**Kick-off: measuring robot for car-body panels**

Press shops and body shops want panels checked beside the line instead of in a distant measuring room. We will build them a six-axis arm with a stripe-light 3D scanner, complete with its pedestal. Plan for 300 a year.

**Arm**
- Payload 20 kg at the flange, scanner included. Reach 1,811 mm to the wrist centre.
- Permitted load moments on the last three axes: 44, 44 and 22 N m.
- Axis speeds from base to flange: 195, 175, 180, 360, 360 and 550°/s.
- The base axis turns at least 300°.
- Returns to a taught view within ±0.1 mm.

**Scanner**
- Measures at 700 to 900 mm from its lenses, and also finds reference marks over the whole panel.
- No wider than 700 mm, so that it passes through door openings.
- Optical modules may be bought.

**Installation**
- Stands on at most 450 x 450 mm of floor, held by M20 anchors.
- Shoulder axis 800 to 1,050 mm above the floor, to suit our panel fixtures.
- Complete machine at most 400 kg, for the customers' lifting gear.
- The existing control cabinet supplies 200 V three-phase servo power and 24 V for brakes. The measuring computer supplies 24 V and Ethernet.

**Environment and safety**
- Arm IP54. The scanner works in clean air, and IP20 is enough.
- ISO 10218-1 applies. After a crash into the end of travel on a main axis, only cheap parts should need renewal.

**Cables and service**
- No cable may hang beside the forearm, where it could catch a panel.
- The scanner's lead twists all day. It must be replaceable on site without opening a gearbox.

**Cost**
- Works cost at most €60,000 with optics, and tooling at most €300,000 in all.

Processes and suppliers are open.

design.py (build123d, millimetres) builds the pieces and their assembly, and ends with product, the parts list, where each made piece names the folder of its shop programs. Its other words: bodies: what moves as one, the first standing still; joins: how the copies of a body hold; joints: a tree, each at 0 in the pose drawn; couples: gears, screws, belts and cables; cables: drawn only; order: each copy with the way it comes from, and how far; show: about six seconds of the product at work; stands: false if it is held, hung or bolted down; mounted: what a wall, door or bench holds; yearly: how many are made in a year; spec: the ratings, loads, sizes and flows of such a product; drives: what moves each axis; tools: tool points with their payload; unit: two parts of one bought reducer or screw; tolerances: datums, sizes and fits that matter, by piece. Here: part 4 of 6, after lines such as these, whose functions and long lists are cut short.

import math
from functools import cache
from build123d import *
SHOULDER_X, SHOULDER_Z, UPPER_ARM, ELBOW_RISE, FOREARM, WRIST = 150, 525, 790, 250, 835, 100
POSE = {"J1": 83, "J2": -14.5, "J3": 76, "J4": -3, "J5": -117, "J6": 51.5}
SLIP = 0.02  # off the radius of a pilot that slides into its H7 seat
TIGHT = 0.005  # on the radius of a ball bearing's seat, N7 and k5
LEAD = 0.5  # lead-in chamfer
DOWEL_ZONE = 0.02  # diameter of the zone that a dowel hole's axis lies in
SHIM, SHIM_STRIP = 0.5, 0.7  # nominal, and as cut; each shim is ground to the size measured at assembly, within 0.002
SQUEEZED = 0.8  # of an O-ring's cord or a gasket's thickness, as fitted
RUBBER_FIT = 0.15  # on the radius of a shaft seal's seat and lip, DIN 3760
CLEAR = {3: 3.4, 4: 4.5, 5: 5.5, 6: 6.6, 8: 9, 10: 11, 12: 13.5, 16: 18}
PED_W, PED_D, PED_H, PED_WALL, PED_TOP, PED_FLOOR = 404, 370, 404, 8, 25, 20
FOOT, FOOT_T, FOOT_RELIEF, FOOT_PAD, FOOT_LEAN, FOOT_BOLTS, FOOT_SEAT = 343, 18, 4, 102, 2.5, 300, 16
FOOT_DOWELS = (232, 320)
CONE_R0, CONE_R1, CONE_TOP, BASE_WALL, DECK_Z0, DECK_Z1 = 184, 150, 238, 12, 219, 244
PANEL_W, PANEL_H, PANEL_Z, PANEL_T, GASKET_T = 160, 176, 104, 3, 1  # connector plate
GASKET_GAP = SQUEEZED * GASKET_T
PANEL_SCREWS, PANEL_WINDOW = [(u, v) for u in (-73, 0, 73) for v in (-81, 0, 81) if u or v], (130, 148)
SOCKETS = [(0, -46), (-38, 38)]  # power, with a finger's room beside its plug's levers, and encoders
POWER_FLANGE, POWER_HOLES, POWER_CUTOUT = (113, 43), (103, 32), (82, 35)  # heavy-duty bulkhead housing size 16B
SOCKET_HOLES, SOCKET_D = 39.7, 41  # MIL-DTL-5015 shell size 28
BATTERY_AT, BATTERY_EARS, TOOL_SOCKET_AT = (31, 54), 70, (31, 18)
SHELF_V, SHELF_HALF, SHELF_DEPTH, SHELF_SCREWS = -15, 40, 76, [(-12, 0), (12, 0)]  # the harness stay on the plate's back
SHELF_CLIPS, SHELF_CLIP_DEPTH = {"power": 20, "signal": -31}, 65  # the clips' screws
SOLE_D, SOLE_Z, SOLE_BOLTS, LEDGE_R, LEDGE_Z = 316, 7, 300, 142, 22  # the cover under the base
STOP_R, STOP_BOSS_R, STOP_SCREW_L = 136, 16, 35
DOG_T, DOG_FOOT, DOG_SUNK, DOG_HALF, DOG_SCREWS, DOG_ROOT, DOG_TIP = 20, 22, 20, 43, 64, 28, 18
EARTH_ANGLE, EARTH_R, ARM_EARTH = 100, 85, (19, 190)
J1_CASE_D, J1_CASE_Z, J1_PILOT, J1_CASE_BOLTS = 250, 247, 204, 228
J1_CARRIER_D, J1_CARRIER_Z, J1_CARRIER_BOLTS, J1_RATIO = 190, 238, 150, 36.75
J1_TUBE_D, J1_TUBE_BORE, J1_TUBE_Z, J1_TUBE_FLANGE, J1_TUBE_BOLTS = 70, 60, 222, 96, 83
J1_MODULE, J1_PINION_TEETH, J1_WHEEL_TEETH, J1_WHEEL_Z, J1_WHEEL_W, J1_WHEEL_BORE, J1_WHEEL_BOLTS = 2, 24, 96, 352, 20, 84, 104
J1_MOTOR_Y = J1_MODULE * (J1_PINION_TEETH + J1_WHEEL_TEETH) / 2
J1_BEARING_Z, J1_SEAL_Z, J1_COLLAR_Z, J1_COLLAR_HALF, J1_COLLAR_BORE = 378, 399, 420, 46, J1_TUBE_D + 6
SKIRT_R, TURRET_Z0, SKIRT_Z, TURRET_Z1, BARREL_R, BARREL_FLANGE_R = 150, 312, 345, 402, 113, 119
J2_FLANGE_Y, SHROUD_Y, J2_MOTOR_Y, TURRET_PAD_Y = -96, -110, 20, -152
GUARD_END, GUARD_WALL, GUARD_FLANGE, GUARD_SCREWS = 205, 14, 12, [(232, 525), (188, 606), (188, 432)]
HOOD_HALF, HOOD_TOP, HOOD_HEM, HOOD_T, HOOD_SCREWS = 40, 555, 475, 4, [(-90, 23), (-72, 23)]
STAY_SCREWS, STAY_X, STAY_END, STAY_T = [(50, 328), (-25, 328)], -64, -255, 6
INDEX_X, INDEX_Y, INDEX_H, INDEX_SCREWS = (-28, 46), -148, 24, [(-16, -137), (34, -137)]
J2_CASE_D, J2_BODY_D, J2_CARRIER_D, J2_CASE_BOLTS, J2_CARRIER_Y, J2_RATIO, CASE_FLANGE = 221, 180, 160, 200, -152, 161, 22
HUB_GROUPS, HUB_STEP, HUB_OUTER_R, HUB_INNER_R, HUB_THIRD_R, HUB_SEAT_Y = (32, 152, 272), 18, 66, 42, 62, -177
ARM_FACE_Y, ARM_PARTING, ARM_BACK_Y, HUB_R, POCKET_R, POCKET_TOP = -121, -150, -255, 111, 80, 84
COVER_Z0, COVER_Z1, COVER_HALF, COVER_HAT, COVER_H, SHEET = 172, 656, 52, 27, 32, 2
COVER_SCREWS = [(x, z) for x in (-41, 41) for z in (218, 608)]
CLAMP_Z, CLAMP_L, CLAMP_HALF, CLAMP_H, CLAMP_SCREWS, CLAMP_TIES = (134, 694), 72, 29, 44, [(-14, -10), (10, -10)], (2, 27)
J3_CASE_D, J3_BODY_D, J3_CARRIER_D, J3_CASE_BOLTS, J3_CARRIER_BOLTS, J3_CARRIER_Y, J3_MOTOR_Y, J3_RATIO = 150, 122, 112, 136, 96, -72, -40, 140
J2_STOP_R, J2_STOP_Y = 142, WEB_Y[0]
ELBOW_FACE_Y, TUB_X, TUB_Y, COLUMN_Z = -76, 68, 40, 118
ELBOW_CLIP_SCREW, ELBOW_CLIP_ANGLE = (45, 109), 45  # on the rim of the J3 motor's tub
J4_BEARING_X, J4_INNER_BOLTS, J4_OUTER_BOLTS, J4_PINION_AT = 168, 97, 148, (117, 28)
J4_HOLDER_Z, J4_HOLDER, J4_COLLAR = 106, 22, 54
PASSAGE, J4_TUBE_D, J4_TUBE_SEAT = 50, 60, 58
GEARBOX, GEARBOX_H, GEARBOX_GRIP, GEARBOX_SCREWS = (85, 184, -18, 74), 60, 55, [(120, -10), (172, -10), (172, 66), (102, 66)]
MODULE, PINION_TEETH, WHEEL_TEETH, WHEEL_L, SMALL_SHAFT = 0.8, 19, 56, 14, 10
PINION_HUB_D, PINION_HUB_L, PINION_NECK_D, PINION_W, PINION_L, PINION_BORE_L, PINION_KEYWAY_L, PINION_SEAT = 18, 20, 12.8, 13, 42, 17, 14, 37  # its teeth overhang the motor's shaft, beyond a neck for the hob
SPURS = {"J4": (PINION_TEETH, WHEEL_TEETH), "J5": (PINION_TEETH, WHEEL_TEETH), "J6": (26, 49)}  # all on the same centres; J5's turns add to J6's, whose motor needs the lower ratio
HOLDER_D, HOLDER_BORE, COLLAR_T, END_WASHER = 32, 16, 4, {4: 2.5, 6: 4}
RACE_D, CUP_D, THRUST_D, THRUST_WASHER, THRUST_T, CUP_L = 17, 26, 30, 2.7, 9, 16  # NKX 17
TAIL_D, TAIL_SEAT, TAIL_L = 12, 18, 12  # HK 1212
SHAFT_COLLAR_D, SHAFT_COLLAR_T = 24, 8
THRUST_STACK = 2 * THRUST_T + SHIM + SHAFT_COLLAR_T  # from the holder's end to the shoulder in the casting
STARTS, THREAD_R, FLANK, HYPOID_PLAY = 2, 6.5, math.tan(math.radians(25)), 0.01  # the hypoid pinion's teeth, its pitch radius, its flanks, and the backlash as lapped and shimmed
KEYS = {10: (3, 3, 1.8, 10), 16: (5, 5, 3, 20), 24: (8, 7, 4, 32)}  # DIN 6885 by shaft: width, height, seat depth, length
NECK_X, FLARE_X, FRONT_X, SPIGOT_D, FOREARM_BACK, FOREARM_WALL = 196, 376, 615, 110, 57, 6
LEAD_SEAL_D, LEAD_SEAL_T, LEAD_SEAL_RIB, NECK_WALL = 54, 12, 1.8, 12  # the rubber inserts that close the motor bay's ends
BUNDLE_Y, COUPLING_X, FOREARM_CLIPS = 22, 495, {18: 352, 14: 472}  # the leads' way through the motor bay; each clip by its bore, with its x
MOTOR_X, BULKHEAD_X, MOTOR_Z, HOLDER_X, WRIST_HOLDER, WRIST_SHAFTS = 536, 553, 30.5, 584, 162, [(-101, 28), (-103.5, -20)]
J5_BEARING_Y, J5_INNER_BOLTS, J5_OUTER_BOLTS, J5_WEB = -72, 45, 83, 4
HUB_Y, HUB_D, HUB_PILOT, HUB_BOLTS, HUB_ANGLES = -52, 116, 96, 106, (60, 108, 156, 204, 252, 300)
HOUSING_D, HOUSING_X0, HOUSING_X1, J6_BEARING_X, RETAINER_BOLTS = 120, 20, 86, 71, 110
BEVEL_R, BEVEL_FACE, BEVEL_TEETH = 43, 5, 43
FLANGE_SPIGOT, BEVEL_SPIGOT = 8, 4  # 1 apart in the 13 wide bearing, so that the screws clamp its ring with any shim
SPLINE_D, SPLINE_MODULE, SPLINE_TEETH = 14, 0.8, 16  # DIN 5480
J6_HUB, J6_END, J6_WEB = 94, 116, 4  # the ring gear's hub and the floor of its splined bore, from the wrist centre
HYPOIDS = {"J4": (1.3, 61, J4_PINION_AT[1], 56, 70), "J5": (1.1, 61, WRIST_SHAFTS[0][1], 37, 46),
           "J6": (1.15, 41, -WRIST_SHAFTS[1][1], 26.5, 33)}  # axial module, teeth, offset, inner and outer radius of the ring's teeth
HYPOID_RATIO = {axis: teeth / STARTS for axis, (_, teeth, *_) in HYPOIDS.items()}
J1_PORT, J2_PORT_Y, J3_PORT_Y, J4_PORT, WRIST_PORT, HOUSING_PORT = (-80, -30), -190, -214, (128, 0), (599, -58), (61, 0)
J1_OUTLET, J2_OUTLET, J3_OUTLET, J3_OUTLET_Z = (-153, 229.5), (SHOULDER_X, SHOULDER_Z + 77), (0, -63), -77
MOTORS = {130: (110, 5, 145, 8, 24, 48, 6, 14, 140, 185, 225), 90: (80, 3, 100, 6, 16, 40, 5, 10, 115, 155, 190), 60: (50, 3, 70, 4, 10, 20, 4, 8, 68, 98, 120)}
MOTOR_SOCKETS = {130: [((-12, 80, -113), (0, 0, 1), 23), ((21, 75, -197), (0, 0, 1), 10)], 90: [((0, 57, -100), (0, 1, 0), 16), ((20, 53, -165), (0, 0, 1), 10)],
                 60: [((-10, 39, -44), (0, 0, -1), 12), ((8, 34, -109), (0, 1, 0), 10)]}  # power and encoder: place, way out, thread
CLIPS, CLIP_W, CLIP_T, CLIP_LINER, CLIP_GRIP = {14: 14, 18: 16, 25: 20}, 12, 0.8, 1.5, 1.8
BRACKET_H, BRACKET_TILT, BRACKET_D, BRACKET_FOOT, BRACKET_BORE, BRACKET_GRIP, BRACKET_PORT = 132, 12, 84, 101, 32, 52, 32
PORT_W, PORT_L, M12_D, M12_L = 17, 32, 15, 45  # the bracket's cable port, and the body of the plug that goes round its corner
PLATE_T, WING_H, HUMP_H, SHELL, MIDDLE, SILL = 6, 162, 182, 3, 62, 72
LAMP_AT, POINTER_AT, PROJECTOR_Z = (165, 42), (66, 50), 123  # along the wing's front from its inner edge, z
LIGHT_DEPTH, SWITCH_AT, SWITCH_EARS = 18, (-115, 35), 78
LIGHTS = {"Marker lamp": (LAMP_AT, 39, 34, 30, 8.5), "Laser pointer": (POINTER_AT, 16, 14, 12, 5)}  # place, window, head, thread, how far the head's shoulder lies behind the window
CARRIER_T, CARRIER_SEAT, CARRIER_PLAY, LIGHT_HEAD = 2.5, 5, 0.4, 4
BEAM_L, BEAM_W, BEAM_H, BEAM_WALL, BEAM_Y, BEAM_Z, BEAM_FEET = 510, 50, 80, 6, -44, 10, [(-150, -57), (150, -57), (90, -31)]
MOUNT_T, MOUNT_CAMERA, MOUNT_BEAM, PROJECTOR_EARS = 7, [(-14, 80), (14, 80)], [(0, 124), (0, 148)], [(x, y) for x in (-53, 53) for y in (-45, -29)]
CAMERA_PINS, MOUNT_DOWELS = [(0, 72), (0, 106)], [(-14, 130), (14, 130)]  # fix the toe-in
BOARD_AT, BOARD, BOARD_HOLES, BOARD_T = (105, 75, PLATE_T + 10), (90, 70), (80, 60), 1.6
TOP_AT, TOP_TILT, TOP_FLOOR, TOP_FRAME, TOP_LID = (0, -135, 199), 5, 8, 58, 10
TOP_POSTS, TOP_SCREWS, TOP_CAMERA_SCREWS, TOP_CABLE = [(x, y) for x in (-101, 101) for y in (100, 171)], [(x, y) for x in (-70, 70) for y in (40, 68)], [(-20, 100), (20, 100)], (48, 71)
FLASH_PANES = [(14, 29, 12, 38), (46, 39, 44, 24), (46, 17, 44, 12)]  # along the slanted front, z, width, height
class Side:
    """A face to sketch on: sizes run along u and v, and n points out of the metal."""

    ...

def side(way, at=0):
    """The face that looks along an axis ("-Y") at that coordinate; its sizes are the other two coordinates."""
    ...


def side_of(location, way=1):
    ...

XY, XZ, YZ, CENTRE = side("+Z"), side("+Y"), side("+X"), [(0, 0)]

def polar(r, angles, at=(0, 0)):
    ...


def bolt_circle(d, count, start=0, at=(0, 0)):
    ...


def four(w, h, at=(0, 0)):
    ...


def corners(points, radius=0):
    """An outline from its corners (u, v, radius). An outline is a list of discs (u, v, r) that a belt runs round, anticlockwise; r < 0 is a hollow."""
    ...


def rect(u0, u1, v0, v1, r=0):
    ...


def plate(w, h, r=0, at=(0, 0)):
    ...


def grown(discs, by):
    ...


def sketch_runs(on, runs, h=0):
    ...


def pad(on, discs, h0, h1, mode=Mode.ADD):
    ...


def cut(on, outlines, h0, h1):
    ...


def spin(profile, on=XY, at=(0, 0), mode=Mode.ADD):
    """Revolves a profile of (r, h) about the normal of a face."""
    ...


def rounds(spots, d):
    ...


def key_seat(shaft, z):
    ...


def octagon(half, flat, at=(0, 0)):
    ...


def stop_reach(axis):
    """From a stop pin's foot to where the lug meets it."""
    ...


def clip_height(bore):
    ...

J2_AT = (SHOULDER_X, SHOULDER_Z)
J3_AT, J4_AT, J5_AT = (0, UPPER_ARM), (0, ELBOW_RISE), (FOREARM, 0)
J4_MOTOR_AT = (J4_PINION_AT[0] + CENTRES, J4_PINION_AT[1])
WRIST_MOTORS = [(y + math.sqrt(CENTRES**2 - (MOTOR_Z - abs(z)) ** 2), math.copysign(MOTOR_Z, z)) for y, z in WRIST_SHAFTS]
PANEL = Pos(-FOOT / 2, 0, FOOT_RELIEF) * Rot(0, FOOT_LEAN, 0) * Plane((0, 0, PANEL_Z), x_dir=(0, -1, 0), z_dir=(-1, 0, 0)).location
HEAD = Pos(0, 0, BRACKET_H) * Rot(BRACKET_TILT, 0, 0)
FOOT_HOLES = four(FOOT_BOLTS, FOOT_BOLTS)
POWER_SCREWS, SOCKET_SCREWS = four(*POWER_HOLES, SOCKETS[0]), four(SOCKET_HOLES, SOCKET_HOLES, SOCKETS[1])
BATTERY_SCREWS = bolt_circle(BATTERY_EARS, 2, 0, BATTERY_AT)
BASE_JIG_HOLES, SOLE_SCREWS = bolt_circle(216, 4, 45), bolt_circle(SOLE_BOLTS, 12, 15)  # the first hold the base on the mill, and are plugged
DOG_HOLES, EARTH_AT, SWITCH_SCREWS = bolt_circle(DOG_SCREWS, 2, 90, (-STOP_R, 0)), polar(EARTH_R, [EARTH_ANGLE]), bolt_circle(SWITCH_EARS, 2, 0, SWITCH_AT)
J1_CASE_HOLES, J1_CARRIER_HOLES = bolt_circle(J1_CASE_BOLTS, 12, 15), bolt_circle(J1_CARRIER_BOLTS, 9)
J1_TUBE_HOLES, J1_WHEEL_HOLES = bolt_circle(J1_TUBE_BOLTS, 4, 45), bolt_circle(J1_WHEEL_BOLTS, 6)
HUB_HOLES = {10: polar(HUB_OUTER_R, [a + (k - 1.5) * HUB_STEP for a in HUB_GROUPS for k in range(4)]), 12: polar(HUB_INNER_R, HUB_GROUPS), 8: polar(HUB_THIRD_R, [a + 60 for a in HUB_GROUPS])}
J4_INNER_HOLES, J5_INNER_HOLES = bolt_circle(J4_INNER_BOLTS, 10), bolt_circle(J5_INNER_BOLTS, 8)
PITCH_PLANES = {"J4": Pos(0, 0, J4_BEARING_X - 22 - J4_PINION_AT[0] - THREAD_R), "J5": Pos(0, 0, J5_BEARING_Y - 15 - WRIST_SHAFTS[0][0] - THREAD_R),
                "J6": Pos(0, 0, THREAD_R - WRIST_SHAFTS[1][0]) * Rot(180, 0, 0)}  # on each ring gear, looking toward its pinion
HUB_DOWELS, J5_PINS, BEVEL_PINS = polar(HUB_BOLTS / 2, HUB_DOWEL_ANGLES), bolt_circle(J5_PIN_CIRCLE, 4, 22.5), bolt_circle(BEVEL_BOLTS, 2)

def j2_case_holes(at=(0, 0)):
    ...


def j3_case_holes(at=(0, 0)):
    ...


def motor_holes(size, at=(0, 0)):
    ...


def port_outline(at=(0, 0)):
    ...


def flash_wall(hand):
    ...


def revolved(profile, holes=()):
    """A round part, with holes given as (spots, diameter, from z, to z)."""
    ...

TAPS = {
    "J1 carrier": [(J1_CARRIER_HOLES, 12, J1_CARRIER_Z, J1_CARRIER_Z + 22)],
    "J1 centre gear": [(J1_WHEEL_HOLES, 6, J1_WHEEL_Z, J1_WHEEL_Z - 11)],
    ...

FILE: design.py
def motor_socket(size, which):
    """A socket block on the motor's +y side."""
    (x, y, z), way, m = MOTOR_SOCKETS[size][which]
    half = m / 2 + 3
    if way[1]:
        pad(XY, rect(x - half, x + half, 10, y), z - half, z + half)
    else:
        pad(XY, rect(x - half, x + half, 10, y + half), *sorted((z, z - 16 * way[2])))
    cut(side_of(Plane((x, y, z), z_dir=way).location), rounds(CENTRE, m), -9, 0)


def motor_outline(size):
    return corners(octagon(size / 2, size * 0.19), 2)


def make_stator(size):
    pilot, high, _, m, shaft, _, _, flange, stator, *_ = MOTORS[size]
    with BuildPart() as housing:
        pad(XY, corners(octagon(size / 2, size * 0.43)), -flange, 0)
        chamfer(housing.edges().group_by(Axis.Z)[-1], 1)
        pad(XY, motor_outline(size), -stator, -flange)
        spin([(0, 0), (pilot / 2 - SLIP, 0), (pilot / 2 - SLIP, high, LEAD), (0, high)])
        motor_socket(size, 0)
        cut(XY, rounds(CENTRE, shaft + 5.06), -stator, high)
        cut(XY, rounds(CENTRE, size / 2 + 1), 8 - stator, -flange)
        cut(XY, rounds(motor_holes(size), CLEAR[m]), -flange, 0)
    return housing.part


def make_brake(size):
    shaft, (stator, brake) = MOTORS[size][4], MOTORS[size][8:10]
    with BuildPart() as housing:
        pad(XY, motor_outline(size), -brake, -stator)
        cut(XY, rounds(CENTRE, shaft + 6), -brake, -stator)
        cut(XY, rounds(CENTRE, 0.7 * size + 2), -stator - 9.2, -stator - 4.8)
    return housing.part


def make_encoder(size):
    brake, encoder = MOTORS[size][9:]
    with BuildPart() as cap:
        spin([(0, -brake), (0.28 * size + 10, -brake), (0.28 * size + 9, -encoder, 3), (0, -encoder)])
        motor_socket(size, 1)
        cut(XY, rounds(CENTRE, 0.45 * size + 4), -brake - 10, -brake)
    return cap.part


def key_middle(size):
    return MOTORS[size][5] - KEYS[MOTORS[size][4]][3] / 2 - 5


def make_rotor(size):
    """Shaft, magnets, brake disc and code disc."""
    _, high, _, _, shaft, end, m, flange, stator, brake, _ = MOTORS[size]
    r, step = shaft / 2 + 2.5, lambda radius, z0, z1: [(r, z0), (radius, z0), (radius, z1), (r, z1)]
    with BuildPart() as rotor:
        spin([(0, -brake - 6), (0.225 * size, -brake - 6), (0.225 * size, -brake - 4), (r, -brake - 4), *step(0.35 * size, -stator - 9, -stator - 5), *step(size / 4, 8.05 - stator, -flange - 0.05),
              (r, high + 1), (shaft / 2, high + 1), (shaft / 2, end, LEAD), (m / 2, end), (m / 2, end - 3 * m + 2), (0, end - 3 * m + 2)])
        key_seat(shaft, key_middle(size))
    return rotor.part


def hypoid_gap(module, steps=1):
    """The gap between two teeth in the pinion's axial section: along the pinion, and above the pitch line."""
    half, root, tip = (math.pi * module + HYPOID_PLAY) / 4, -1.2 * module, 1.25 * module
    heights = [root + (tip - root) * k / steps for k in range(steps + 1)]
    return [(hand * (half + h * FLANK), h) for hand in (1, -1) for h in heights[::hand]]


def generated(axis, x, w, h):
    """Where the ring's flank lies that has x + w in the axial section: the thread takes a little more off it on its way through the mesh."""
    module, teeth, offset, _, _ = HYPOIDS[axis]
    hand, depth, cuts = math.copysign(1, w), THREAD_R - h, [0]
    for turn in (k / 200 for k in range(-40, 41)):
        along, beside = (x + w) * math.cos(turn) + offset * math.sin(turn), offset * (math.cos(turn) - 1) - (x + w) * math.sin(turn)
        if (r := math.hypot(beside, depth)) < THREAD_R + 1.4 * module:
            middle = x + module / 2 * (teeth * turn - STARTS * math.atan2(beside, depth))
            cuts.append(hand * (middle + w - along) - (r - depth) * FLANK)
    return x + w + hand * max(cuts)


def hypoid_teeth(axis, pitch_plane):
    """Cuts the spiral gaps that the pinion's thread sweeps through the ring's face."""
    module, teeth, offset, r0, r1 = HYPOIDS[axis]
    near, far = (math.sqrt(r**2 - offset**2) for r in (r0 - 1.5, r1 + 1.5))
    stations = [-near - (far - near) * k / 3 for k in range(4)]
    gap = Solid.make_loft([Rot(0, 0, math.degrees(2 * x / (module * teeth))) * Wire.make_polygon([(generated(axis, x, w, h), offset, h) for w, h in hypoid_gap(module, 2)]) for x in stations])
    add([pitch_plane * Rot(0, 0, k * 360 / teeth) * gap for k in range(teeth)], mode=Mode.SUBTRACT)


def make_hypoid_pinion(axis, holder, reach):
    """The shop cannot cut hypoid teeth, so a gear maker cuts and laps pinion and ring to this drawing."""
    module, _, offset, r0, r1 = HYPOIDS[axis]
    tail, race, pitch, tip = 1 - WHEEL_L, RACE_D / 2, math.pi * module, THREAD_R + module  # the raceways are ground to h5, as the N6 seats close the bearings; the tail to h6
    collar, rear, nose = holder + THRUST_T + SHIM, holder - CUP_L, holder + THRUST_STACK + CUP_L
    head0, head1 = reach - math.sqrt(r1**2 - (offset - tip) ** 2) - 1, reach - math.sqrt(r0**2 - offset**2) + 1
    shank = [(TAIL_D / 2, TAIL_L + 3), (7.5, TAIL_L + 5), (7.5, rear)] if rear > TAIL_L else [(TAIL_D / 2, rear)]
    with BuildPart() as pinion:
        spin([(0, tail + 10), (2, tail + 10), (2, tail), (SMALL_SHAFT / 2, tail, LEAD), (SMALL_SHAFT / 2, 0), (TAIL_D / 2, 0, 0.15), *shank, (race, rear, LEAD), (race, collar), (SHAFT_COLLAR_D / 2, collar, 0.3),
              (SHAFT_COLLAR_D / 2, collar + SHAFT_COLLAR_T, 0.3), (race, collar + SHAFT_COLLAR_T), (race, nose), (tip, nose + 1), (tip, head1, LEAD), (0, head1)])
        turn = Solid.sweep(Face(Wire.make_polygon([(THREAD_R + h, 0, pitch / 2 + w) for w, h in hypoid_gap(module)])), Edge.make_helix(STARTS * pitch, STARTS * pitch, THREAD_R, lefthand=True), is_frenet=True)
        for k in range(math.floor((head0 - reach) / pitch) - 1, math.ceil((head1 - reach) / pitch)):
            add(Pos(0, 0, reach + k * pitch) * turn, mode=Mode.SUBTRACT)
        key_seat(SMALL_SHAFT, -WHEEL_L / 2)
    return pinion.part


def make_j4_ring_gear():
    (module, _, _, r0, r1), bore = HYPOIDS["J4"], J4_TUBE_SEAT / 2
    tip = PITCH_PLANES["J4"].position.Z + module
    with BuildPart() as ring:
        spin([(bore, -5.8), (40 - SLIP, -5.8, LEAD), (40 - SLIP, SHIM), (58, SHIM), (60, 2), (r1, 2), (r1, tip), (r0, tip), (r0, tip - 4), (54, 8), (bore, 8, 0.3)])
        cut(XY, rounds(J4_INNER_HOLES, CLEAR[5]), 0, 8)
        hypoid_teeth("J4", PITCH_PLANES["J4"])
    return ring.part


def make_j5_ring_gear():
    (module, _, _, r0, r1), seat = HYPOIDS["J5"], 10.5 - TIGHT  # HK 1512
    tip = PITCH_PLANES["J5"].position.Z + module
    with BuildPart() as ring:
        spin([(seat, -8), (17.5 - SLIP, -8, LEAD), (17.5 - SLIP, SHIM), (29, SHIM), (30, 1), (r1, 1), (r1, tip), (r0, tip), (r0, tip - 2.5), (29, tip - 2.5), (27, J5_WEB), (seat, J5_WEB, 0.3)])
        cut(XY, rounds(J5_INNER_HOLES, CLEAR[4]) + rounds(J5_PINS, 4), -8, J5_WEB)
        hypoid_teeth("J5", PITCH_PLANES["J5"])
    return ring.part


def spline(inner, outer, fit=0):
    """The outline of the cross shaft's spline between two diameters; its 30 degree flanks are drawn straight."""
    pitch_r = SPLINE_MODULE * SPLINE_TEETH / 2
    half = lambda r: math.degrees((math.pi * SPLINE_MODULE / 4 + fit + ((SPLINE_D - 1.1 * SPLINE_MODULE) / 2 - r) * math.tan(math.radians(30))) / pitch_r)
    return corners([polar(d / 2, [k * 360 / SPLINE_TEETH + hand * half(d / 2)])[0] for k in range(SPLINE_TEETH) for hand, d in ((-1, inner), (-1, outer), (1, outer), (1, inner))])


def make_j6_ring_gear():
    module, _, _, r0, r1 = HYPOIDS["J6"]
    tip, back = PITCH_PLANES["J6"].position.Z - module, J6_END + J6_WEB
    with BuildPart() as ring:
        spin([(0, J6_HUB + 1), (SPLINE_D / 2 - 0.5, J6_HUB + 1), (SPLINE_D / 2 + 0.5, J6_HUB), (11.5, J6_HUB, LEAD), (11.5, tip + 3), (r0, tip + 3), (r0, tip), (r1, tip), (r1, tip + 4.8), (19, back), (0, back)])
        cut(XY, [spline(SPLINE_D - 2 * SPLINE_MODULE, SPLINE_D + 0.1)], J6_HUB, J6_END)
        cut(XY, rounds(CENTRE, SPLINE_D + 0.5), J6_END - 2, J6_END)  # the shaper's run-out
        cut(XY, rounds(CENTRE, CLEAR[5]), J6_END, back)
        hypoid_teeth("J6", PITCH_PLANES["J6"])
    return ring.part


def bevel_teeth():
    """Mitre teeth of module 2, whose cones meet at the origin. The pair is shimmed to 0.02 of backlash."""
    (root, pitch, tip), foot, s = [(2.26, -2.5), (1.565, 0), (0.78, 2)], (2.26, -3.2), math.sqrt(0.5)
    right = [((0, foot[1]), foot), (foot, root), (root, pitch, tip), (tip, (0, tip[1]))]
    runs = right + [[(-w, h) for w, h in run[::-1]] for run in right[::-1]]
    ends = [sketch_runs(Side((BEVEL_R * k, 0, BEVEL_R * k), (0, k, 0), (s * k, 0, -s * k), (s, 0, s)), runs).outer_wire() for k in (1, 1 - BEVEL_FACE / BEVEL_R)]
    with PolarLocations(0, BEVEL_TEETH):
        add(Solid.make_loft(ends, ruled=True))


BEVEL_ROOT = [(36.2, 39.3), (41.5, 45.05), (39, 48)]


def make_j6_bevel_shaft():
    """The shop cannot cut bevel teeth, so a gear maker cuts the mitre pair to this drawing."""
    seat, end = -HUB_Y - 3 - SHIM, J6_END - SHIM
    with BuildPart() as gear:
        spin([(0, 42), (33, 42), *BEVEL_ROOT, (10.5, 48), (10.5, seat), (7.5 + TIGHT, seat), (7.5 + TIGHT, 67), (7.5, 68), (7.5, J6_HUB - 1, LEAD), (0, J6_HUB - 1)])  # k5 seat, h6 raceway
        pad(XY, spline(SPLINE_D - 2.3 * SPLINE_MODULE, SPLINE_D - 0.2 * SPLINE_MODULE, TIGHT), J6_HUB - 1, end)
        cut(XY, rounds(CENTRE, 5), end - 9, end)
        bevel_teeth()
    return gear.part


def make_j6_bevel_wheel():
    with BuildPart() as gear:
        add(revolved([(PASSAGE / 2, 21, LEAD), (27.5, 21, 1), (27.5, 42), (33, 42), *BEVEL_ROOT, (39, J6_BEARING_X - SHIM), (35, J6_BEARING_X - SHIM), (35, J6_BEARING_X + BEVEL_SPIGOT, LEAD), (PASSAGE / 2, J6_BEARING_X + BEVEL_SPIGOT)], TAPS["J6 bevel wheel"]))
        cut(XY, rounds(BEVEL_PINS, 4), J6_BEARING_X - 5, J6_BEARING_X + BEVEL_SPIGOT)
        bevel_teeth()
    return gear.part


def make_cable_plug(m):
    return revolved([(0, -8), (m / 2, -8, LEAD), (m / 2, 0), (m / 2 + 2, 0), (m / 2 + 2, 1.4 * m), (m / 2, 2 * m + 2), (0, 2 * m + 2)])


def make_power_socket():
    w, h = POWER_CUTOUT
    with BuildPart() as socket:
        pad(XY, plate(*POWER_FLANGE, 4), 0, 5)
        pad(XY, plate(w + 11, POWER_FLANGE[1], 4), 5, 28)
        pad(XY, plate(w - 2, h - 1, 2), -16, 0)
        for x in (-25, 25):  # pegs for the plug's levers
            pad(XZ, [(x, 17, 3.5)], -27, 27)
        cut(XY, [plate(w, h, 2)], 12, 28)
        pad(XY, rect(20, 24, h / 2 - 3, h / 2), 12, 28)  # keys the plug
        cut(XY, rounds(four(*POWER_HOLES), CLEAR[4]), 0, 5)
    return socket.part


def make_base_socket():
    with BuildPart() as socket:
        pad(XY, plate(50.8, 50.8, 4), 0, 3)
        spin([(0, -16), (SOCKET_D / 2, -16), (SOCKET_D / 2, 3), (22.2, 3), (22.2, 22, 1), (19, 22), (19, 8), (0, 8)])
        pad(XY, rect(-1.5, 1.5, 17, 20), 8, 22)  # keys the plug
        cut(XY, rounds(four(SOCKET_HOLES, SOCKET_HOLES), CLEAR[3]), 0, 3)
    return socket.part


def make_m12_socket():
    return revolved([(0, -10), (6, -10, LEAD), (6, 0), (9, 0), (9, 4), (M12_D / 2, 4), (M12_D / 2, 16), (6, 16), (6, 7), (0, 7)])


def make_m12_connector(male):
    nose = [(0, -8), (6, -8, LEAD), (6, 0)] if male else [(0, 9), (6, 9), (6, 0)]
    return revolved([*nose, (M12_D / 2, 0, LEAD), (M12_D / 2, M12_L - 12), (5, M12_L), (0, M12_L)])


def make_port_bush():
    with BuildPart() as bush:
        pad(XZ, grown(port_outline(), 2 * RUBBER_FIT), -2 * SHELL, 0)
        pad(XZ, grown(port_outline(), 2), 0, 2)
        cut(XZ, rounds(CENTRE, 8), -2 * SHELL, 2)
    return bush.part


def make_lead_seal(hole, mark, flange=3):
    """A split insert with a hole for each lead that passes that mark of the trunk. Its two ribs are squeezed in the bore and press the slits shut; these are not drawn."""
    r, crest = hole / 2 + 2 * RUBBER_FIT, hole / 2 + LEAD_SEAL_RIB
    ribs = [p for z in (-7, -2) for p in ((r, z - 3.5), (crest, z - 1.5), (crest, z - 0.5), (r, z))]
    with BuildPart() as seal:
        spin([(0, -LEAD_SEAL_T), (r, -LEAD_SEAL_T, 1), *ribs, (r, 0), *[(r + flange, 0), (r + flange, flange, 1)] * bool(flange), (0, flange)])
        cut(XY, [[(*lane_at(lead, mark), d / 2)] for lead, (d, end, *_) in LEADS.items() if MARKS[end] >= MARKS[mark]], -LEAD_SEAL_T, flange)
    return seal.part


def make_clip_band(bore):
    axis, end, leg, bend = clip_height(bore), CLIPS[bore] + CLIP_W / 2, CLIP_GRIP - CLIP_T / 2, CLIP_LINER + CLIP_T / 2
    r = axis - CLIP_T / 2
    fall = math.degrees(math.asin((axis - leg - bend) / (r + bend)))
    knee = polar(r + bend, [-fall], (0, axis))[0]
    with BuildPart() as band:
        with BuildLine(Plane.XZ) as path:
            Line((end, CLIP_T / 2), (0, CLIP_T / 2))
            CenterArc((0, axis), r, -90, -270 - fall)
            CenterArc(knee, bend, 180 - fall, 90 + fall)
            Line((knee[0], leg), (end, leg))
        with BuildSketch(Plane.YZ.offset(end)), Locations((0, CLIP_T / 2)):
            Rectangle(CLIP_W, CLIP_T)
        sweep(path=path.line)
        cut(XY, rounds([(CLIPS[bore], 0)], 5.3), 0, CLIP_GRIP)
        fillet(band.edges().filter_by(Axis.Z).group_by(Axis.X)[-1], 0.4 * CLIP_W)
    return band.part


def make_clip_liner(bore):
    """A channel that grips the band's edges."""
    with BuildPart() as liner:
        with BuildSketch(Plane.YZ) as channel:
            Rectangle(CLIP_W + 2.4, CLIP_T + CLIP_LINER, align=(Align.CENTER, Align.MIN))
            Rectangle(CLIP_W, 2 * CLIP_T, mode=Mode.SUBTRACT)
        extrude(amount=bore / 3)
        revolve(channel.sketch, Axis((0, 0, clip_height(bore)), (0, 1, 0)), 290)
    return liner.part


def make_cable_bush(hole, bore):
    r = hole / 2 + 2 * RUBBER_FIT
    return revolved([(bore / 2, -SHELL, 0.4), (r, -SHELL, 0.4), (r, 0), (r + 2, 0), (r + 2, 2, LEAD), (bore / 2, 2, 1)])


def make_panel_nut(m, flats):
    with BuildPart() as nut:
        with BuildSketch():
            RegularPolygon(flats / 2, 6, major_radius=False)
            Circle(m / 2, mode=Mode.SUBTRACT)
        extrude(amount=4)
    return nut.part


def make_battery_box():
    with BuildPart() as box:
        pad(XY, plate(BATTERY_EARS + 8, 14, 4), 0, 3)
        pad(XY, plate(62, 32, 4), 0, 32)
        cut(XY, rounds(bolt_circle(BATTERY_EARS, 2), CLEAR[3]), 0, 3)
    return box.part


def make_board_post():
    with BuildPart() as post:
        with BuildSketch():
            RegularPolygon(2.75, 6, major_radius=False)
        extrude(amount=BOARD_AT[2] - PLATE_T)
        pad(XY, [(0, 0, 1.5)], -5, 0)
        cut(XY, rounds(CENTRE, 3), 4, 10)
    return post.part


def make_measuring_camera():
    with BuildPart() as camera:
        spin([(15.5, 0), (19, 0, LEAD), (19, 40), (16, 42), (16, 60), (0, 60), (0, 3), (16.5, 3), (16.5, 1)], XZ)
        pad(XZ, plate(44, 44, 3), 60, 116)
        cut(XY, rounds(MOUNT_CAMERA, 4) + rounds(CAMERA_PINS, 5), -22, -15)
    return camera.part


def make_reference_camera():
    axis = TOP_FLOOR + TOP_FRAME / 2
    with BuildPart() as camera:
        spin([(14, -32), (22, -32, LEAD), (22, 40), (0, 40), (0, -29), (15, -29), (15, -31)], XZ, (0, axis))
        pad(XY, rect(-32, 32, 40, 120, 3), TOP_FLOOR, TOP_FLOOR + 54)
        cut(XY, rounds(TOP_CAMERA_SCREWS, 4), TOP_FLOOR, TOP_FLOOR + 7)
    return camera.part


def make_lens(d):
    with BuildPart() as lens:
        with BuildSketch(Plane.XZ):
            with BuildLine():
                Polyline((0, 4.5), (0, 0), (d / 2, 0), (d / 2, 2))
                TangentArc((0, 4.5), (d / 2, 2), tangent=(1, 0))
            make_face()
        revolve()
    return lens.part


def make_projector():
    seat = BEAM_Z + BEAM_H
    with BuildPart() as projector:
        pad(XY, rect(-45, 45, -50, 70, 4), seat, seat + 66)
        for x in range(-42, 43, 12):
            pad(XY, rect(x - 1.5, x + 1.5, 66, 105), seat, seat + 66)
        pad(XY, rect(-59, 59, -50, -20, 3), seat, seat + 6)
        spin([(23, -70), (28, -70), (28, -50), (0, -50), (0, -67), (24, -67), (24, -69)], XZ, (0, PROJECTOR_Z))
        cut(XY, rounds(PROJECTOR_EARS, CLEAR[4]), seat, seat + 6)
    return projector.part


def make_light(name, dome):
    head, shank = (d / 2 for d in LIGHTS[name][2:4])
    with BuildPart() as light:
        with BuildSketch(Plane.XZ):
            with BuildLine():
                Polyline((0, LIGHT_HEAD + dome), (0, -LIGHT_DEPTH), (shank, -LIGHT_DEPTH), (shank, 0), (head, 0), (head, LIGHT_HEAD), (head - 1, LIGHT_HEAD))
                TangentArc((0, LIGHT_HEAD + dome), (head - 1, LIGHT_HEAD), tangent=(1, 0))
            make_face()
        revolve()
    return light.part


def make_fan():
    with BuildPart() as fan:
        pad(XY, plate(60, 60, 4), -25, 0)
        cut(XY, rounds(CENTRE, 57) + rounds(four(50, 50), 4.3), -25, 0)
        pad(XY, [(0, 0, 14)], -25, 0)
        with BuildSketch(Plane.XY.offset(-25)), PolarLocations(21, 4):
            Rectangle(17, 3)
        extrude(amount=3)
    return fan.part


def make_flash(hand):
    with BuildPart() as flash:
        pad(flash_wall(hand), rect(5, 71, 7, 54), -SHELL - 3, -SHELL)
        for u, z, w, h in FLASH_PANES:
            pad(flash_wall(hand).drawn((0, -1, 0)), plate(w, h, 1, (u, z)), -4, -0.3)
    return flash.part


# ======== Where each copy sits, in the order of assembly ========

BASE = Pos(0, 0, PED_H) * Rot(0, 0, -90)
TURRET = BASE * Rot(0, 0, POSE["J1"])
ARM = TURRET * Pos(SHOULDER_X, 0, SHOULDER_Z) * Rot(0, POSE["J2"], 0)
ELBOW = ARM * Pos(0, 0, UPPER_ARM) * Rot(0, POSE["J3"], 0)
FORE = ELBOW * Pos(0, 0, ELBOW_RISE) * Rot(POSE["J4"], 0, 0)
HAND = FORE * Pos(FOREARM, 0, 0) * Rot(0, POSE["J5"], 0)
TOOL = HAND * Pos(WRIST, 0, 0) * Rot(0, 90, 0) * Rot(0, 0, POSE["J6"])
LINKS = {"base": BASE, "turret": TURRET, "upper arm": ARM, "elbow": ELBOW, "forearm": FORE, "wrist": HAND, "tool": TOOL}
HERE, FLIP = Location(), Rot(180, 0, 0)
UP, DOWN, LEFT, RIGHT, FRONT, REAR = (0, 0, 1), (0, 0, -1), (0, 1, 0), (0, -1, 0), (1, 0, 0), (-1, 0, 0)


def way(frame, direction=UP):
    return list((frame * Pos(direction)).position - frame.position)


def angle_to(frame, other):
    to = (frame.inverse() * other).position
    return math.degrees(math.atan2(to.Y, to.X))


def aimed(frame, other, turn=0):
    """The frame turned about its z until its x points at the other's axis, and then by a further angle."""
    return frame * Rot(0, 0, angle_to(frame, other) + turn)


# Each motor's flange, with its link and frame size
MOTOR_AT = {
    "J1": ("turret", 130, Pos(0, J1_MOTOR_Y, TURRET_Z1) * FLIP * Rot(0, 0, 90)),
    "J2": ("turret", 130, side("-Y", J2_MOTOR_Y).place(J2_AT) * Rot(0, 0, 180)),
    "J3": ("elbow", 90, side("-Y", J3_MOTOR_Y).place() * Rot(0, 0, 180)),
    "J4": ("elbow", 60, Pos(*J4_MOTOR_AT, COLUMN_Z - GEARBOX_H) * Rot(0, 0, 90)),
    "J5": ("forearm", 60, YZ.place(WRIST_MOTORS[0], MOTOR_X) * Rot(0, 0, -90)),
    "J6": ("forearm", 60, YZ.place(WRIST_MOTORS[1], MOTOR_X) * Rot(0, 0, -90)),
}
BEVEL_PHASE = (-90 - POSE["J6"]) % (360 / BEVEL_TEETH) - 180 / BEVEL_TEETH
# Each shaft that turns in a link, with its place there
SHAFTS = {
    "J1 centre gear": ("turret", Rot(0, 0, 90)),
    "J4 pinion": ("elbow", Pos(*J4_PINION_AT, J4_HOLDER_Z)),
    "J5 pinion": ("forearm", YZ.place(WRIST_SHAFTS[0], HOLDER_X)),
    "J6 pinion": ("forearm", YZ.place(WRIST_SHAFTS[1], HOLDER_X)),
    "J6 cross shaft": ("wrist", side("-Y").place() * Rot(0, 0, BEVEL_PHASE)),
    "J1 rotor": ("turret", aimed(MOTOR_AT["J1"][2], HERE, 180 / J1_PINION_TEETH)),
    "J2 rotor": ("turret", MOTOR_AT["J2"][2]),
    "J3 rotor": ("elbow", MOTOR_AT["J3"][2]),
}
RING_AT = {"J4": side("-X", J4_BEARING_X - 22).place(), "J5": side("-Y", J5_BEARING_Y - 15).place(), "J6": SHAFTS["J6 cross shaft"][1]}

for axis, ring_link in (("J4", FORE), ("J5", HAND), ("J6", HAND)):  # each pinion is turned into mesh with its ring, and each motor with the pinion's wheel
    (link, _, flange_at), shaft_at = MOTOR_AT[axis], SHAFTS[f"{axis} pinion"][1]
    ring = Plane(LINKS[link].inverse() * ring_link * RING_AT[axis] * PITCH_PLANES[axis])
    shaft_at = Plane(shaft_at.position, x_dir=-ring.z_dir, z_dir=way(shaft_at)).location
    shaft_at *= Rot(0, 0, HYPOID_RATIO[axis] * angle_to(ring.location, Pos(ring.origin + Vector(way(shaft_at)))))
    SHAFTS[f"{axis} pinion"] = (link, shaft_at)
    SHAFTS[f"{axis} rotor"] = (link, aimed(flange_at, shaft_at, (180 + SPURS[axis][1] * angle_to(shaft_at, flange_at)) / SPURS[axis][0]))
FRAMES = LINKS | {name: LINKS[link] * at for name, (link, at) in SHAFTS.items()}
PLACES, BODIES, JOINS, NAMED = {}, {name: [] for name in FRAMES}, [], {}


def put(piece, body, places=HERE, come=None, travel=300, join=None, tag=None, along=(), aside=None):
    """One step: copies of a piece at places on a body, coming down their own z unless another way is given."""
    places, names = places if isinstance(places, list) else [places], []
    for at in places:
        PLACES.setdefault(piece, []).append(FRAMES[body] * at)
        names.append(f"{piece}-{len(PLACES[piece])}")
    BODIES[body] += names
    JOINS.extend([name, *join] for name in names if join)
    NAMED[tag] = names[0]
    out = way(FRAMES[body], come) if come else way(PLACES[piece][-1])
    move = {"path": [list(Vector(out) * travel), way(FRAMES[body], aside)]} if aside else {"from": out, "travel": travel}
    return {"put": names + [name for step in along for name in step["put"]], **move}


def group(name, body, come, steps, travel=400, first=()):
    move = {"path": [*[way(FRAMES[body], leg) for leg in first], way(FRAMES[body], Vector(come) * travel)]} if first else {"from": way(FRAMES[body], come), "travel": travel}
    return [{"group": name, "steps": [{"put": steps[0]["put"]}, *steps[1:]]}, {"put": ["@" + name], **move}]


def close_holes(on, spots, d):
    """Dowel holes that are reamed in one set-up, and held to a close position."""
    return [{"at": list(on.point(*at, -2)), "d": d, "position": DOWEL_ZONE} for at in spots]


def last(piece):
    return f"{piece}-{len(PLACES[piece])}"


def o_ring(bore, cord, body, on, spots=CENTRE):
    return put(f"O-ring {bore}x{cord}", body, on.places(spots, -SQUEEZED * cord / 2))


def end_screw(body, at, m=4):
    return [put(f"Washer M{m}", body, at), put({4: "Button screw M4x12", 6: "Screw M6x20"}[m], body, at * Pos(0, 0, END_WASHER[m]))]


def plug_seat(axis, which):
    _, size, at = MOTOR_AT[axis]
    origin, out, m = MOTOR_SOCKETS[size][which]
    return at * Plane(origin, z_dir=out).location, m


def motor(axis, gear):
    """A motor with its plugs, and a gear keyed and screwed to its shaft."""
    (link, size, at), rotor = MOTOR_AT[axis], f"{axis} rotor"
    _, pilot, _, _, shaft, end, m, *_ = MOTORS[size]
    steps = [put(f"Stator {size}", link, at, tag=f"{axis} stator", along=[put(f"Rotor {size}", rotor, tag=rotor), put(f"Brake {size}", link, at), put(f"Encoder {size}", link, at)])]
    steps += [put(f"Motor plug M{thread}", link, seat, travel=20 + thread) for seat, thread in (plug_seat(axis, 0), plug_seat(axis, 1))]
    steps += [put(f"Key for {shaft}", rotor, Pos(0, 0, key_middle(size)), FRONT), put(gear, rotor, HERE if "input" in gear else Pos(0, 0, pilot + 1), tag=f"{axis} motor gear")]
    if "input" in gear:
        return steps + [put({6: "Screw M6x25", 5: "Screw M5x20"}[m], rotor, Pos(0, 0, end + 10))]
    return steps + ([put("Screw M4x30", rotor, Pos(0, 0, pilot + 1 + PINION_SEAT))] if size == 60 else end_screw(rotor, Pos(0, 0, pilot + 1 + 44), m))


def bearing(size, link, shaft, z, come, seat=None):
    outer = put(f"Bearing {size} outer ring", link, SHAFTS[shaft][1] * Pos(0, 0, z), join=seat and (seat, "press"))
    return put(f"Bearing {size} inner ring", shaft, Pos(0, 0, z), come, along=[outer])


def hypoid_pinion(axis, casting, holder, length, tail, tail_z):
    """The front bearing sits in the casting, next to the mesh. The pinion screws through it into its ring, and the holder brings the rear bearing.
    The pinion's own collar takes the thrust both ways, and a shim beside it preloads the two bearings."""
    shaft = f"{axis} pinion"
    link, at = SHAFTS[shaft]
    thrust_bearing = lambda end, come, seat: put("Thrust bearing washer", shaft, end, come, along=[put("Thrust bearing cup", link, at * end, join=(seat, "press"))])
    return [
        thrust_bearing(Pos(0, 0, length + THRUST_STACK - THRUST_T), DOWN, casting),
        put(f"{axis} hypoid pinion", shaft, come=DOWN, travel=20, aside=(0, 0, -280)) | {"lead": -STARTS * math.pi * HYPOIDS[axis][0], "at": list(FRAMES[shaft].position)},
        put("Shim ring 17x24", shaft, Pos(0, 0, length + THRUST_T), DOWN),
        *group(f"{axis} holder", link, way(at, DOWN), [
            put(holder, link, at),
            put(tail, link, at * Pos(0, 0, tail_z), way(at, DOWN), join=(last(holder), "press")),
            thrust_bearing(Pos(0, 0, length + THRUST_T) * FLIP, UP, last(holder))])]


def spur_wheel(axis):
    shaft = f"{axis} pinion"
    return [put("Key for 10", shaft, Pos(0, 0, -WHEEL_L / 2), FRONT, 15, aside=(0, 0, -250)), put("J6 spur wheel" if axis == "J6" else "Spur wheel", shaft, FLIP, tag=f"{axis} wheel"),
            *end_screw(shaft, FLIP * Pos(0, 0, WHEEL_L))]


def clip_seat(bore, on, screw, angle):
    """Where a P-clip lies on a face, with its legs pointing at that angle toward its screw."""
    under = on.point(*polar(-CLIPS[bore], [angle], screw)[0])
    return Plane(under, x_dir=on.point(*screw) - under, z_dir=on.n).location


def clip(bore, link, at):
    return put(f"Clip {bore} band", link, at, along=[put(f"Clip {bore} liner", link, at)])


def clip_screw(bore, link, at, length):
    return put(f"Screw M5x{length}", link, at * Pos(CLIPS[bore], 0, CLIP_GRIP))


def earthed(link):
    return [put("Earth lug", link, EARTHS[link]), put("Screw M5x8", link, EARTHS[link] * Pos(0, 0, 1.7))]


def on_head(spots, z, up=1, frame=HEAD):
    return side_of(frame * Pos(0, 0, z), up).places(spots)


OUT, PLATE_FACE = side("-Y"), side_of(PANEL).lifted(GASKET_GAP + PANEL_T)
WALLS, BEDDED = Pos(0, 0, PED_FLOOR - PED_H), Pos(0, 0, (GASKET_GAP - GASKET_T) / 2)
EARTHS = {"base": Pos(*EARTH_AT[0], J1_TUBE_Z) * Rot(0, 0, EARTH_ANGLE) * FLIP, "upper arm": OUT.place(ARM_EARTH, -ARM_BACK_Y) * Rot(0, 0, -90)}
BASE_CLIPS = {name: (bore, PANEL * Pos(0, 0, GASKET_GAP) * clip_seat(bore, side(face, SHELF_V).lifted(PANEL_T / 2), (SHELF_CLIPS[name], -SHELF_CLIP_DEPTH), angle))
              for name, bore, face, angle in (("power", 25, "-Y", 0), ("signal", 18, "+Y", 180))}
ELBOW_CLIP = clip_seat(18, side("+Y", TUB_Y), ELBOW_CLIP_SCREW, ELBOW_CLIP_ANGLE)
BAY_CLIPS = {bore: clip_seat(bore, side("-Y", BUNDLE_Y + clip_height(bore)), (x, CLIPS[bore]), 90) for bore, x in FOREARM_CLIPS.items()}

# The harness's trunk from the base to the scanner's bracket: link, point, heading, and a mark where something happens
TRUNK = [
    ("base", (-30, 0, 122), (1, 0, 1), "base"), ("base", (0, 0, 205), UP), ("turret", (0, 0, J1_COLLAR_Z), UP, "turret seal"),
    ("turret", (-8, 10, 475), (-0.1, 0, 1)), ("turret", (-40, 4, 530), REAR), ("turret", (-70, -6, 488), (0, -0.3, -1), "hood"),
    ("turret", (-124, -80, 395), (0, -1, -1)), ("turret", (-85, -140, 364), (1, -1, 0.2)), ("turret", (-40, -250, 342), (0.3, -1, -0.5)),  # round the turret's skirt, so that the arm clears it at its rear stop
    ("turret", (8, -330, 314), (0.8, -0.7, 0)), ("turret", (92, -360, 378), (0.6, 0.1, 1)), ("upper arm", (2, -302, 0), (0, 0.4, 1)),
    ("upper arm", (0, -277, 95), UP, "arm's earth"), ("upper arm", (0, -276, 140), UP, "lower clamp"), ("upper arm", (0, -270, 180), UP), ("upper arm", (0, -270, 650), UP),
    ("upper arm", (0, -276, 690), UP, "upper clamp"), ("upper arm", (0, -277, 735), UP), ("upper arm", (5, -285, 776), (0.3, -0.25, 1)),
    ("upper arm", (34, -295, 811), (1, -0.2, 0.4)), ("elbow", (215, -108, 101), (0.25, 1, -0.3)), ("elbow", (217, -80, 92), (0, 1, -0.3), "elbow stay"),
    ("elbow", (205, -38, 62), (-0.6, 0.5, -0.45)), ("elbow", (150, -19, 25), (-0.7, 0, -0.7), "J4 motor"), ("elbow", (95, -8, -22), (-0.6, 0.6, -0.5), "J3 motor"),
    ("elbow", (82, 58, 5), (0, 0.7, 0.7)), ("elbow", (ELBOW_CLIP * Pos(0, 0, clip_height(18))).position, way(ELBOW_CLIP, RIGHT), "elbow clip"),
    ("elbow", (10, 58, 119), (-0.8, 0.35, 0.55), "loop"), ("elbow", (-38, 84, 154), (-0.6, 0.1, 0.7)), ("elbow", (-84, 56, 232), (0.1, -0.5, 1)), ("elbow", (-30, 8, 264), (1, -0.25, -0.05)),
    ("elbow", (48, 0, 252), FRONT, "J4 tube"), ("forearm", (NECK_X + NECK_WALL, 0, 0), FRONT, "rear seal"), ("forearm", (FOREARM_CLIPS[18], BUNDLE_Y, 0), FRONT, "forearm clip"),
    ("forearm", (COUPLING_X - M12_L, BUNDLE_Y, 0), FRONT, "coupling"), ("forearm", (COUPLING_X + M12_L, BUNDLE_Y, 0), FRONT, "plug"),
    ("forearm", (FRONT_X - LEAD_SEAL_T, 0, 0), FRONT), ("forearm", (FRONT_X, 0, 0), FRONT, "front seal"), ("forearm", (790, 0, -52), FRONT), ("forearm", (848, 0, -25), (0.1, 0, 1)),
    ("wrist", (30, 0, 0), FRONT), ("tool", (0, -8, -10), UP), ("tool", (0, 22, BRACKET_PORT), LEFT), ("tool", (0, 60, BRACKET_PORT), LEFT, "bracket"),
]
MARKS = {row[3]: k for k, row in enumerate(TRUNK) if row[3:]}
SLEEVES = [(36, "hood", "lower clamp"), (36, "upper clamp", "elbow stay"), (28, "loop", "J4 tube")]  # diameter, from, to
# Each motor's power (0) and encoder (1) lead, and the two others: diameter, where it leaves the trunk, its lane across the trunk,
# and where it lies in its clip in the base and in those before and behind J4. Each bundle is a little larger than its clip.
LEADS = {
    ("J1", 0): (11, "turret seal", (-11, 14.5), (-5.5, 5)), ("J1", 1): (6, "turret seal", (-18, 6), (-6, 2.5)),
    ("J2", 0): (11, "turret seal", (9, 16), (5.5, 5)), ("J2", 1): (6, "turret seal", (17, 8), (6, 2.5)),
    ("J3", 0): (9, "J3 motor", (-9, 3), (-7, -5)), ("J3", 1): (6, "J3 motor", (-9, -5), (-5.5, -3.5)),
    ("J4", 0): (7, "J4 motor", (9, 4), (8, -3.5)), ("J4", 1): (6, "J4 motor", (10, -3), (5.5, -3.5)),
    ("J5", 0): (7, "forearm clip", (-2, 8), (1, -2.5), (-0.5, 5.5)), ("J5", 1): (6, "forearm clip", (4.5, 8.5), (0, -1), (5.5, 3)),
    ("J6", 0): (7, "forearm clip", (-2, -8), (0, -9.5), (-0.5, -5.5)), ("J6", 1): (6, "forearm clip", (5, -7), (0, -6.5), (5.5, -3)),
    "scanner": (8, "bracket", (0, 0), (0, 5.5), (-5, 0)), "earth": (4, "arm's earth", (4, -14), (6.5, -9)),
}
SEAL_SPREAD = 1.25  # of the lanes in a seal, so that rubber stands between the leads


def spot(link, frame, point=(0, 0, 0), heading=UP):
    at = LINKS[link] * frame
    return [link, list((at * Pos(point)).position), list(Vector(way(at, heading)).normalized())]


@cache
def trunk_plane(k):
    """Square to the trunk at one of its points, and not twisted against the one before."""
    _, point, heading = spot(TRUNK[k][0], HERE, *TRUNK[k][1:3])
    across = trunk_plane(k - 1).x_dir if k else Vector(1, 0, -1)
    return Plane(point, x_dir=across - Vector(heading) * across.dot(Vector(heading)), z_dir=heading)


def lane_at(lead, mark=""):
    _, _, lane, _, *packed = LEADS[lead]
    return packed[0] if "clip" in mark else tuple(SEAL_SPREAD * k for k in lane) if "seal" in mark else lane


def trunk(first, end, lead=None):
    return [[TRUNK[k][0], list(trunk_plane(k).from_local_coords(lane_at(lead, *TRUNK[k][3:]) if lead else (0, 0))), list(trunk_plane(k).z_dir)] for k in range(MARKS[first], MARKS[end] + 1)]


def lead_seal(piece, mark, casting, **move):
    link = TRUNK[MARKS[mark]][0]
    return put(piece, link, LINKS[link].inverse() * trunk_plane(MARKS[mark]).location, join=(casting, "press"), **move)


PEDESTAL = [  # every seam is welded from end to end on both sides, and dressed flush outside; the beads are not drawn
    {"put": put("Pedestal floor", "base", Pos(0, 0, -PED_H))["put"]},
    put("Pedestal front", "base", [WALLS * Rot(0, 0, a) * OUT.place(h=PED_D / 2 - PED_WALL) for a in (0, 180)], UP, join=("Pedestal floor-1", "weld")),
    *[put(f"Pedestal {wall}", "base", WALLS * Rot(0, 0, a) * OUT.place(h=PED_W / 2 - PED_WALL), UP, 400, join=("Pedestal floor-1", "weld")) for wall, a in (("side", 90), ("back", 270))],
    put("Pedestal top", "base"),
]
JOINS += [[f"Pedestal front-{k}", f"Pedestal {other}-1", "weld"] for k in (1, 2) for other in ("side", "back", "top")] + [["Pedestal top-1", f"Pedestal {wall}-1", "weld"] for wall in ("side", "back")]

WAIST = group("waist", "base", UP, [
    put("Turret", "turret"),
    put("Seal 70x90x10", "turret", side("-Z", J1_SEAL_Z).place(), join=("Turret-1", "press")),
    o_ring(J1_PILOT, 2, "turret", side("-Z", TURRET_Z0)),
    *group("J1 reducer", "turret", DOWN, [
        put("J1 case", "turret", along=[put("J1 carrier", "base")]),
        # The bearing is pressed on by its inner ring while the gear stands on the anvil; its outer ring, whose load stands still, slides into the turret's H7 seat
        *group("centre gear", "turret", UP, [
            put("J1 centre gear", "J1 centre gear"),
            put("J1 wheel", "J1 centre gear", Pos(0, 0, J1_WHEEL_Z)),
            put("Screw M6x20", "J1 centre gear", XY.places(J1_WHEEL_HOLES, J1_WHEEL_Z + J1_WHEEL_W / 2)),
            bearing(6816, "turret", "J1 centre gear", J1_BEARING_Z, UP)])]),
    put("Screw M10x40", "turret", side("-Z", TURRET_Z0).places(J1_CASE_HOLES, CASE_FLANGE)),
    put("J1 stop dog", "turret", YZ.place((0, TURRET_Z0 + DOG_SUNK), -STOP_R - DOG_T / 2), DOWN),
    put("Screw M12x40", "turret", side("-Z", TURRET_Z0 + DOG_SUNK).places(DOG_HOLES, DOG_FOOT)),
    put("Index plate", "turret", come=DOWN),
    put("Screw M5x10", "turret", side("-Z", TURRET_Z0).places(INDEX_SCREWS, SHEET)),
    *group("base", "base", DOWN, [
        put("Base", "base"),
        put("Taper plug", "base", XY.places(BASE_JIG_HOLES, DECK_Z1)),
        put(f"Screw M12x{STOP_SCREW_L}", "base", Pos(STOP_R, 0, DECK_Z1)),
        o_ring(96, 2, "base", side("+Z", J1_CARRIER_Z))]),
    put("Screw M12x35", "base", side("-Z", J1_TUBE_Z).places(J1_CARRIER_HOLES)),
    o_ring(J1_TUBE_D, 2, "base", side("-Z", J1_TUBE_Z)),
    put("J1 cable tube", "base", Pos(0, 0, J1_TUBE_Z), DOWN, 450),
    put("Screw M5x12", "base", side("-Z", J1_TUBE_Z).places(J1_TUBE_HOLES, 6)),
    *earthed("base"),
    put("Base gasket", "base", side("-Z", SOLE_Z).place() * BEDDED),
    put("Base cover", "base", side("-Z", SOLE_Z).place(h=GASKET_GAP)),
    put("Button screw M5x10", "base", side("-Z", SOLE_Z).places(SOLE_SCREWS, GASKET_GAP + SHEET)),
]) + [
    put("Bolt M16x40", "base", XY.places(FOOT_HOLES, FOOT_SEAT), travel=200),
    put("Grooved pin", "base", XY.places(four(*FOOT_DOWELS)[1::2], -14), travel=200, join=("Base-1", "press")),
    put("Connector gasket", "base", PANEL * BEDDED),
    *group("connector plate", "base", way(PANEL), [
        put("Connector plate", "base", PANEL * Pos(0, 0, GASKET_GAP)),
        put("Power socket", "base", PLATE_FACE.place(SOCKETS[0])),
        put("Screw M4x12", "base", PLATE_FACE.places(POWER_SCREWS, 5)),
        put("Base socket", "base", PLATE_FACE.place(SOCKETS[1])),
        put("Battery box", "base", PLATE_FACE.place(BATTERY_AT)),
        put("Screw M3x6", "base", PLATE_FACE.places(SOCKET_SCREWS + BATTERY_SCREWS, 3)),
        put("Scanner socket", "base", PLATE_FACE.place(TOOL_SOCKET_AT)),
        put("Panel nut M12", "base", PLATE_FACE.place(TOOL_SOCKET_AT, -PANEL_T) * FLIP),
        put("Cable bush 14", "base", PLATE_FACE.place(BATTERY_AT, -PANEL_T) * FLIP, join=("Connector plate-1", "press")),
        put("Base stay", "base", PANEL * Pos(0, 0, GASKET_GAP), way(PANEL, DOWN)),
        put("Screw M5x8", "base", side_of(PANEL, -1).places(SHELF_SCREWS, PANEL_T - GASKET_GAP)),
        *[step for bore, at in BASE_CLIPS.values() for step in (clip(bore, "base", at), clip_screw(bore, "base", at, 8))]]),
    put("Screw M5x12", "base", PLATE_FACE.places(PANEL_SCREWS)),
    put("Taper plug", "base", side("-X", J1_OUTLET[0]).place((0, J1_OUTLET[1]))),
]

SHOULDER = [
    lead_seal("Turret lead seal", "turret seal", "Turret-1", travel=LEAD_SEAL_T + 3, aside=(-250, 0, 0)),
    put("Plug M12", "turret", Pos(*J1_PORT, TURRET_Z1)),
    put("Plug M12", "turret", XZ.place(J2_OUTLET, J2_MOTOR_Y)),
    o_ring(MOTORS[130][0], 2, "turret", side("+Z", TURRET_Z1), [(0, J1_MOTOR_Y)]),
    *group("J1 motor", "turret", UP, motor("J1", "J1 pinion")),
    put("Screw M8x30", "turret", XY.places(motor_holes(130, (0, J1_MOTOR_Y)), TURRET_Z1 + 14)),
    put("Seal 40x62x7", "turret", MOTOR_AT["J2"][2] * Pos(0, 0, 11), LEFT, join=("Turret-1", "press")),
    o_ring(J2_BODY_D, 2, "turret", side("-Y", J2_FLANGE_Y), [J2_AT]),
    put("J2 case", "turret", OUT.place(J2_AT), along=[put("J2 carrier", "upper arm", OUT.place())]),
    put("Screw M10x30", "turret", OUT.places(j2_case_holes(J2_AT), 11 - J2_FLANGE_Y)),
    *group("J2 motor", "turret", LEFT, motor("J2", "J2 input gear")),
    put("Screw M8x30", "turret", XZ.places(motor_holes(130, J2_AT), J2_MOTOR_Y + 14)),
    put("Motor guard", "turret", come=FRONT),
    put("Screw M8x25", "turret", XZ.places(GUARD_SCREWS, J2_MOTOR_Y + GUARD_FLANGE)),
    put("Cable hood", "turret"),
    put("Screw M6x12", "turret", XY.places(HOOD_SCREWS, TURRET_Z1 + HOOD_T)),
    put("Turret stay", "turret", come=RIGHT),
    put("Screw M6x16", "turret", OUT.places(STAY_SCREWS, STAY_T - TURRET_PAD_Y)),
    *group("upper arm", "upper arm", RIGHT, [
        put("Upper arm", "upper arm"),
        put("J2 stop pin", "upper arm", XZ.place((0, J2_STOP_R), J2_STOP_Y - stop_reach("J2")), join=("Upper arm-1", "press")),
        o_ring(50, 2, "upper arm", side("+Y", J2_CARRIER_Y)),
        o_ring(J3_BODY_D, 1.5, "upper arm", side("+Y", ARM_FACE_Y), [J3_AT]),
        put("J3 case", "upper arm", OUT.place(J3_AT), LEFT, along=[put("J3 carrier", "elbow", OUT.place())]),
        put("Screw M6x30", "upper arm", XZ.places(j3_case_holes(J3_AT), ARM_FACE_Y + CASE_FLANGE - 7))]),
    *[put(f"Screw M{m}x40", "upper arm", OUT.places(spots, -HUB_SEAT_Y)) for m, spots in HUB_HOLES.items()],
    put("Plug M12", "upper arm", [OUT.place(h=-J2_PORT_Y), OUT.place(J3_AT, -J3_PORT_Y)]),
    put("Cable clamp", "upper arm", [Pos(0, 0, z) for z in CLAMP_Z], RIGHT),
    put("Button screw M5x10", "upper arm", OUT.places([(x, z + at) for at in CLAMP_Z for x, z in CLAMP_SCREWS], SHEET - ARM_BACK_Y), travel=25),
    *earthed("upper arm"),
    put("Cable cover", "upper arm", come=RIGHT),
    put("Screw M8x12", "upper arm", OUT.places(COVER_SCREWS, SHEET - ARM_BACK_Y)),
]
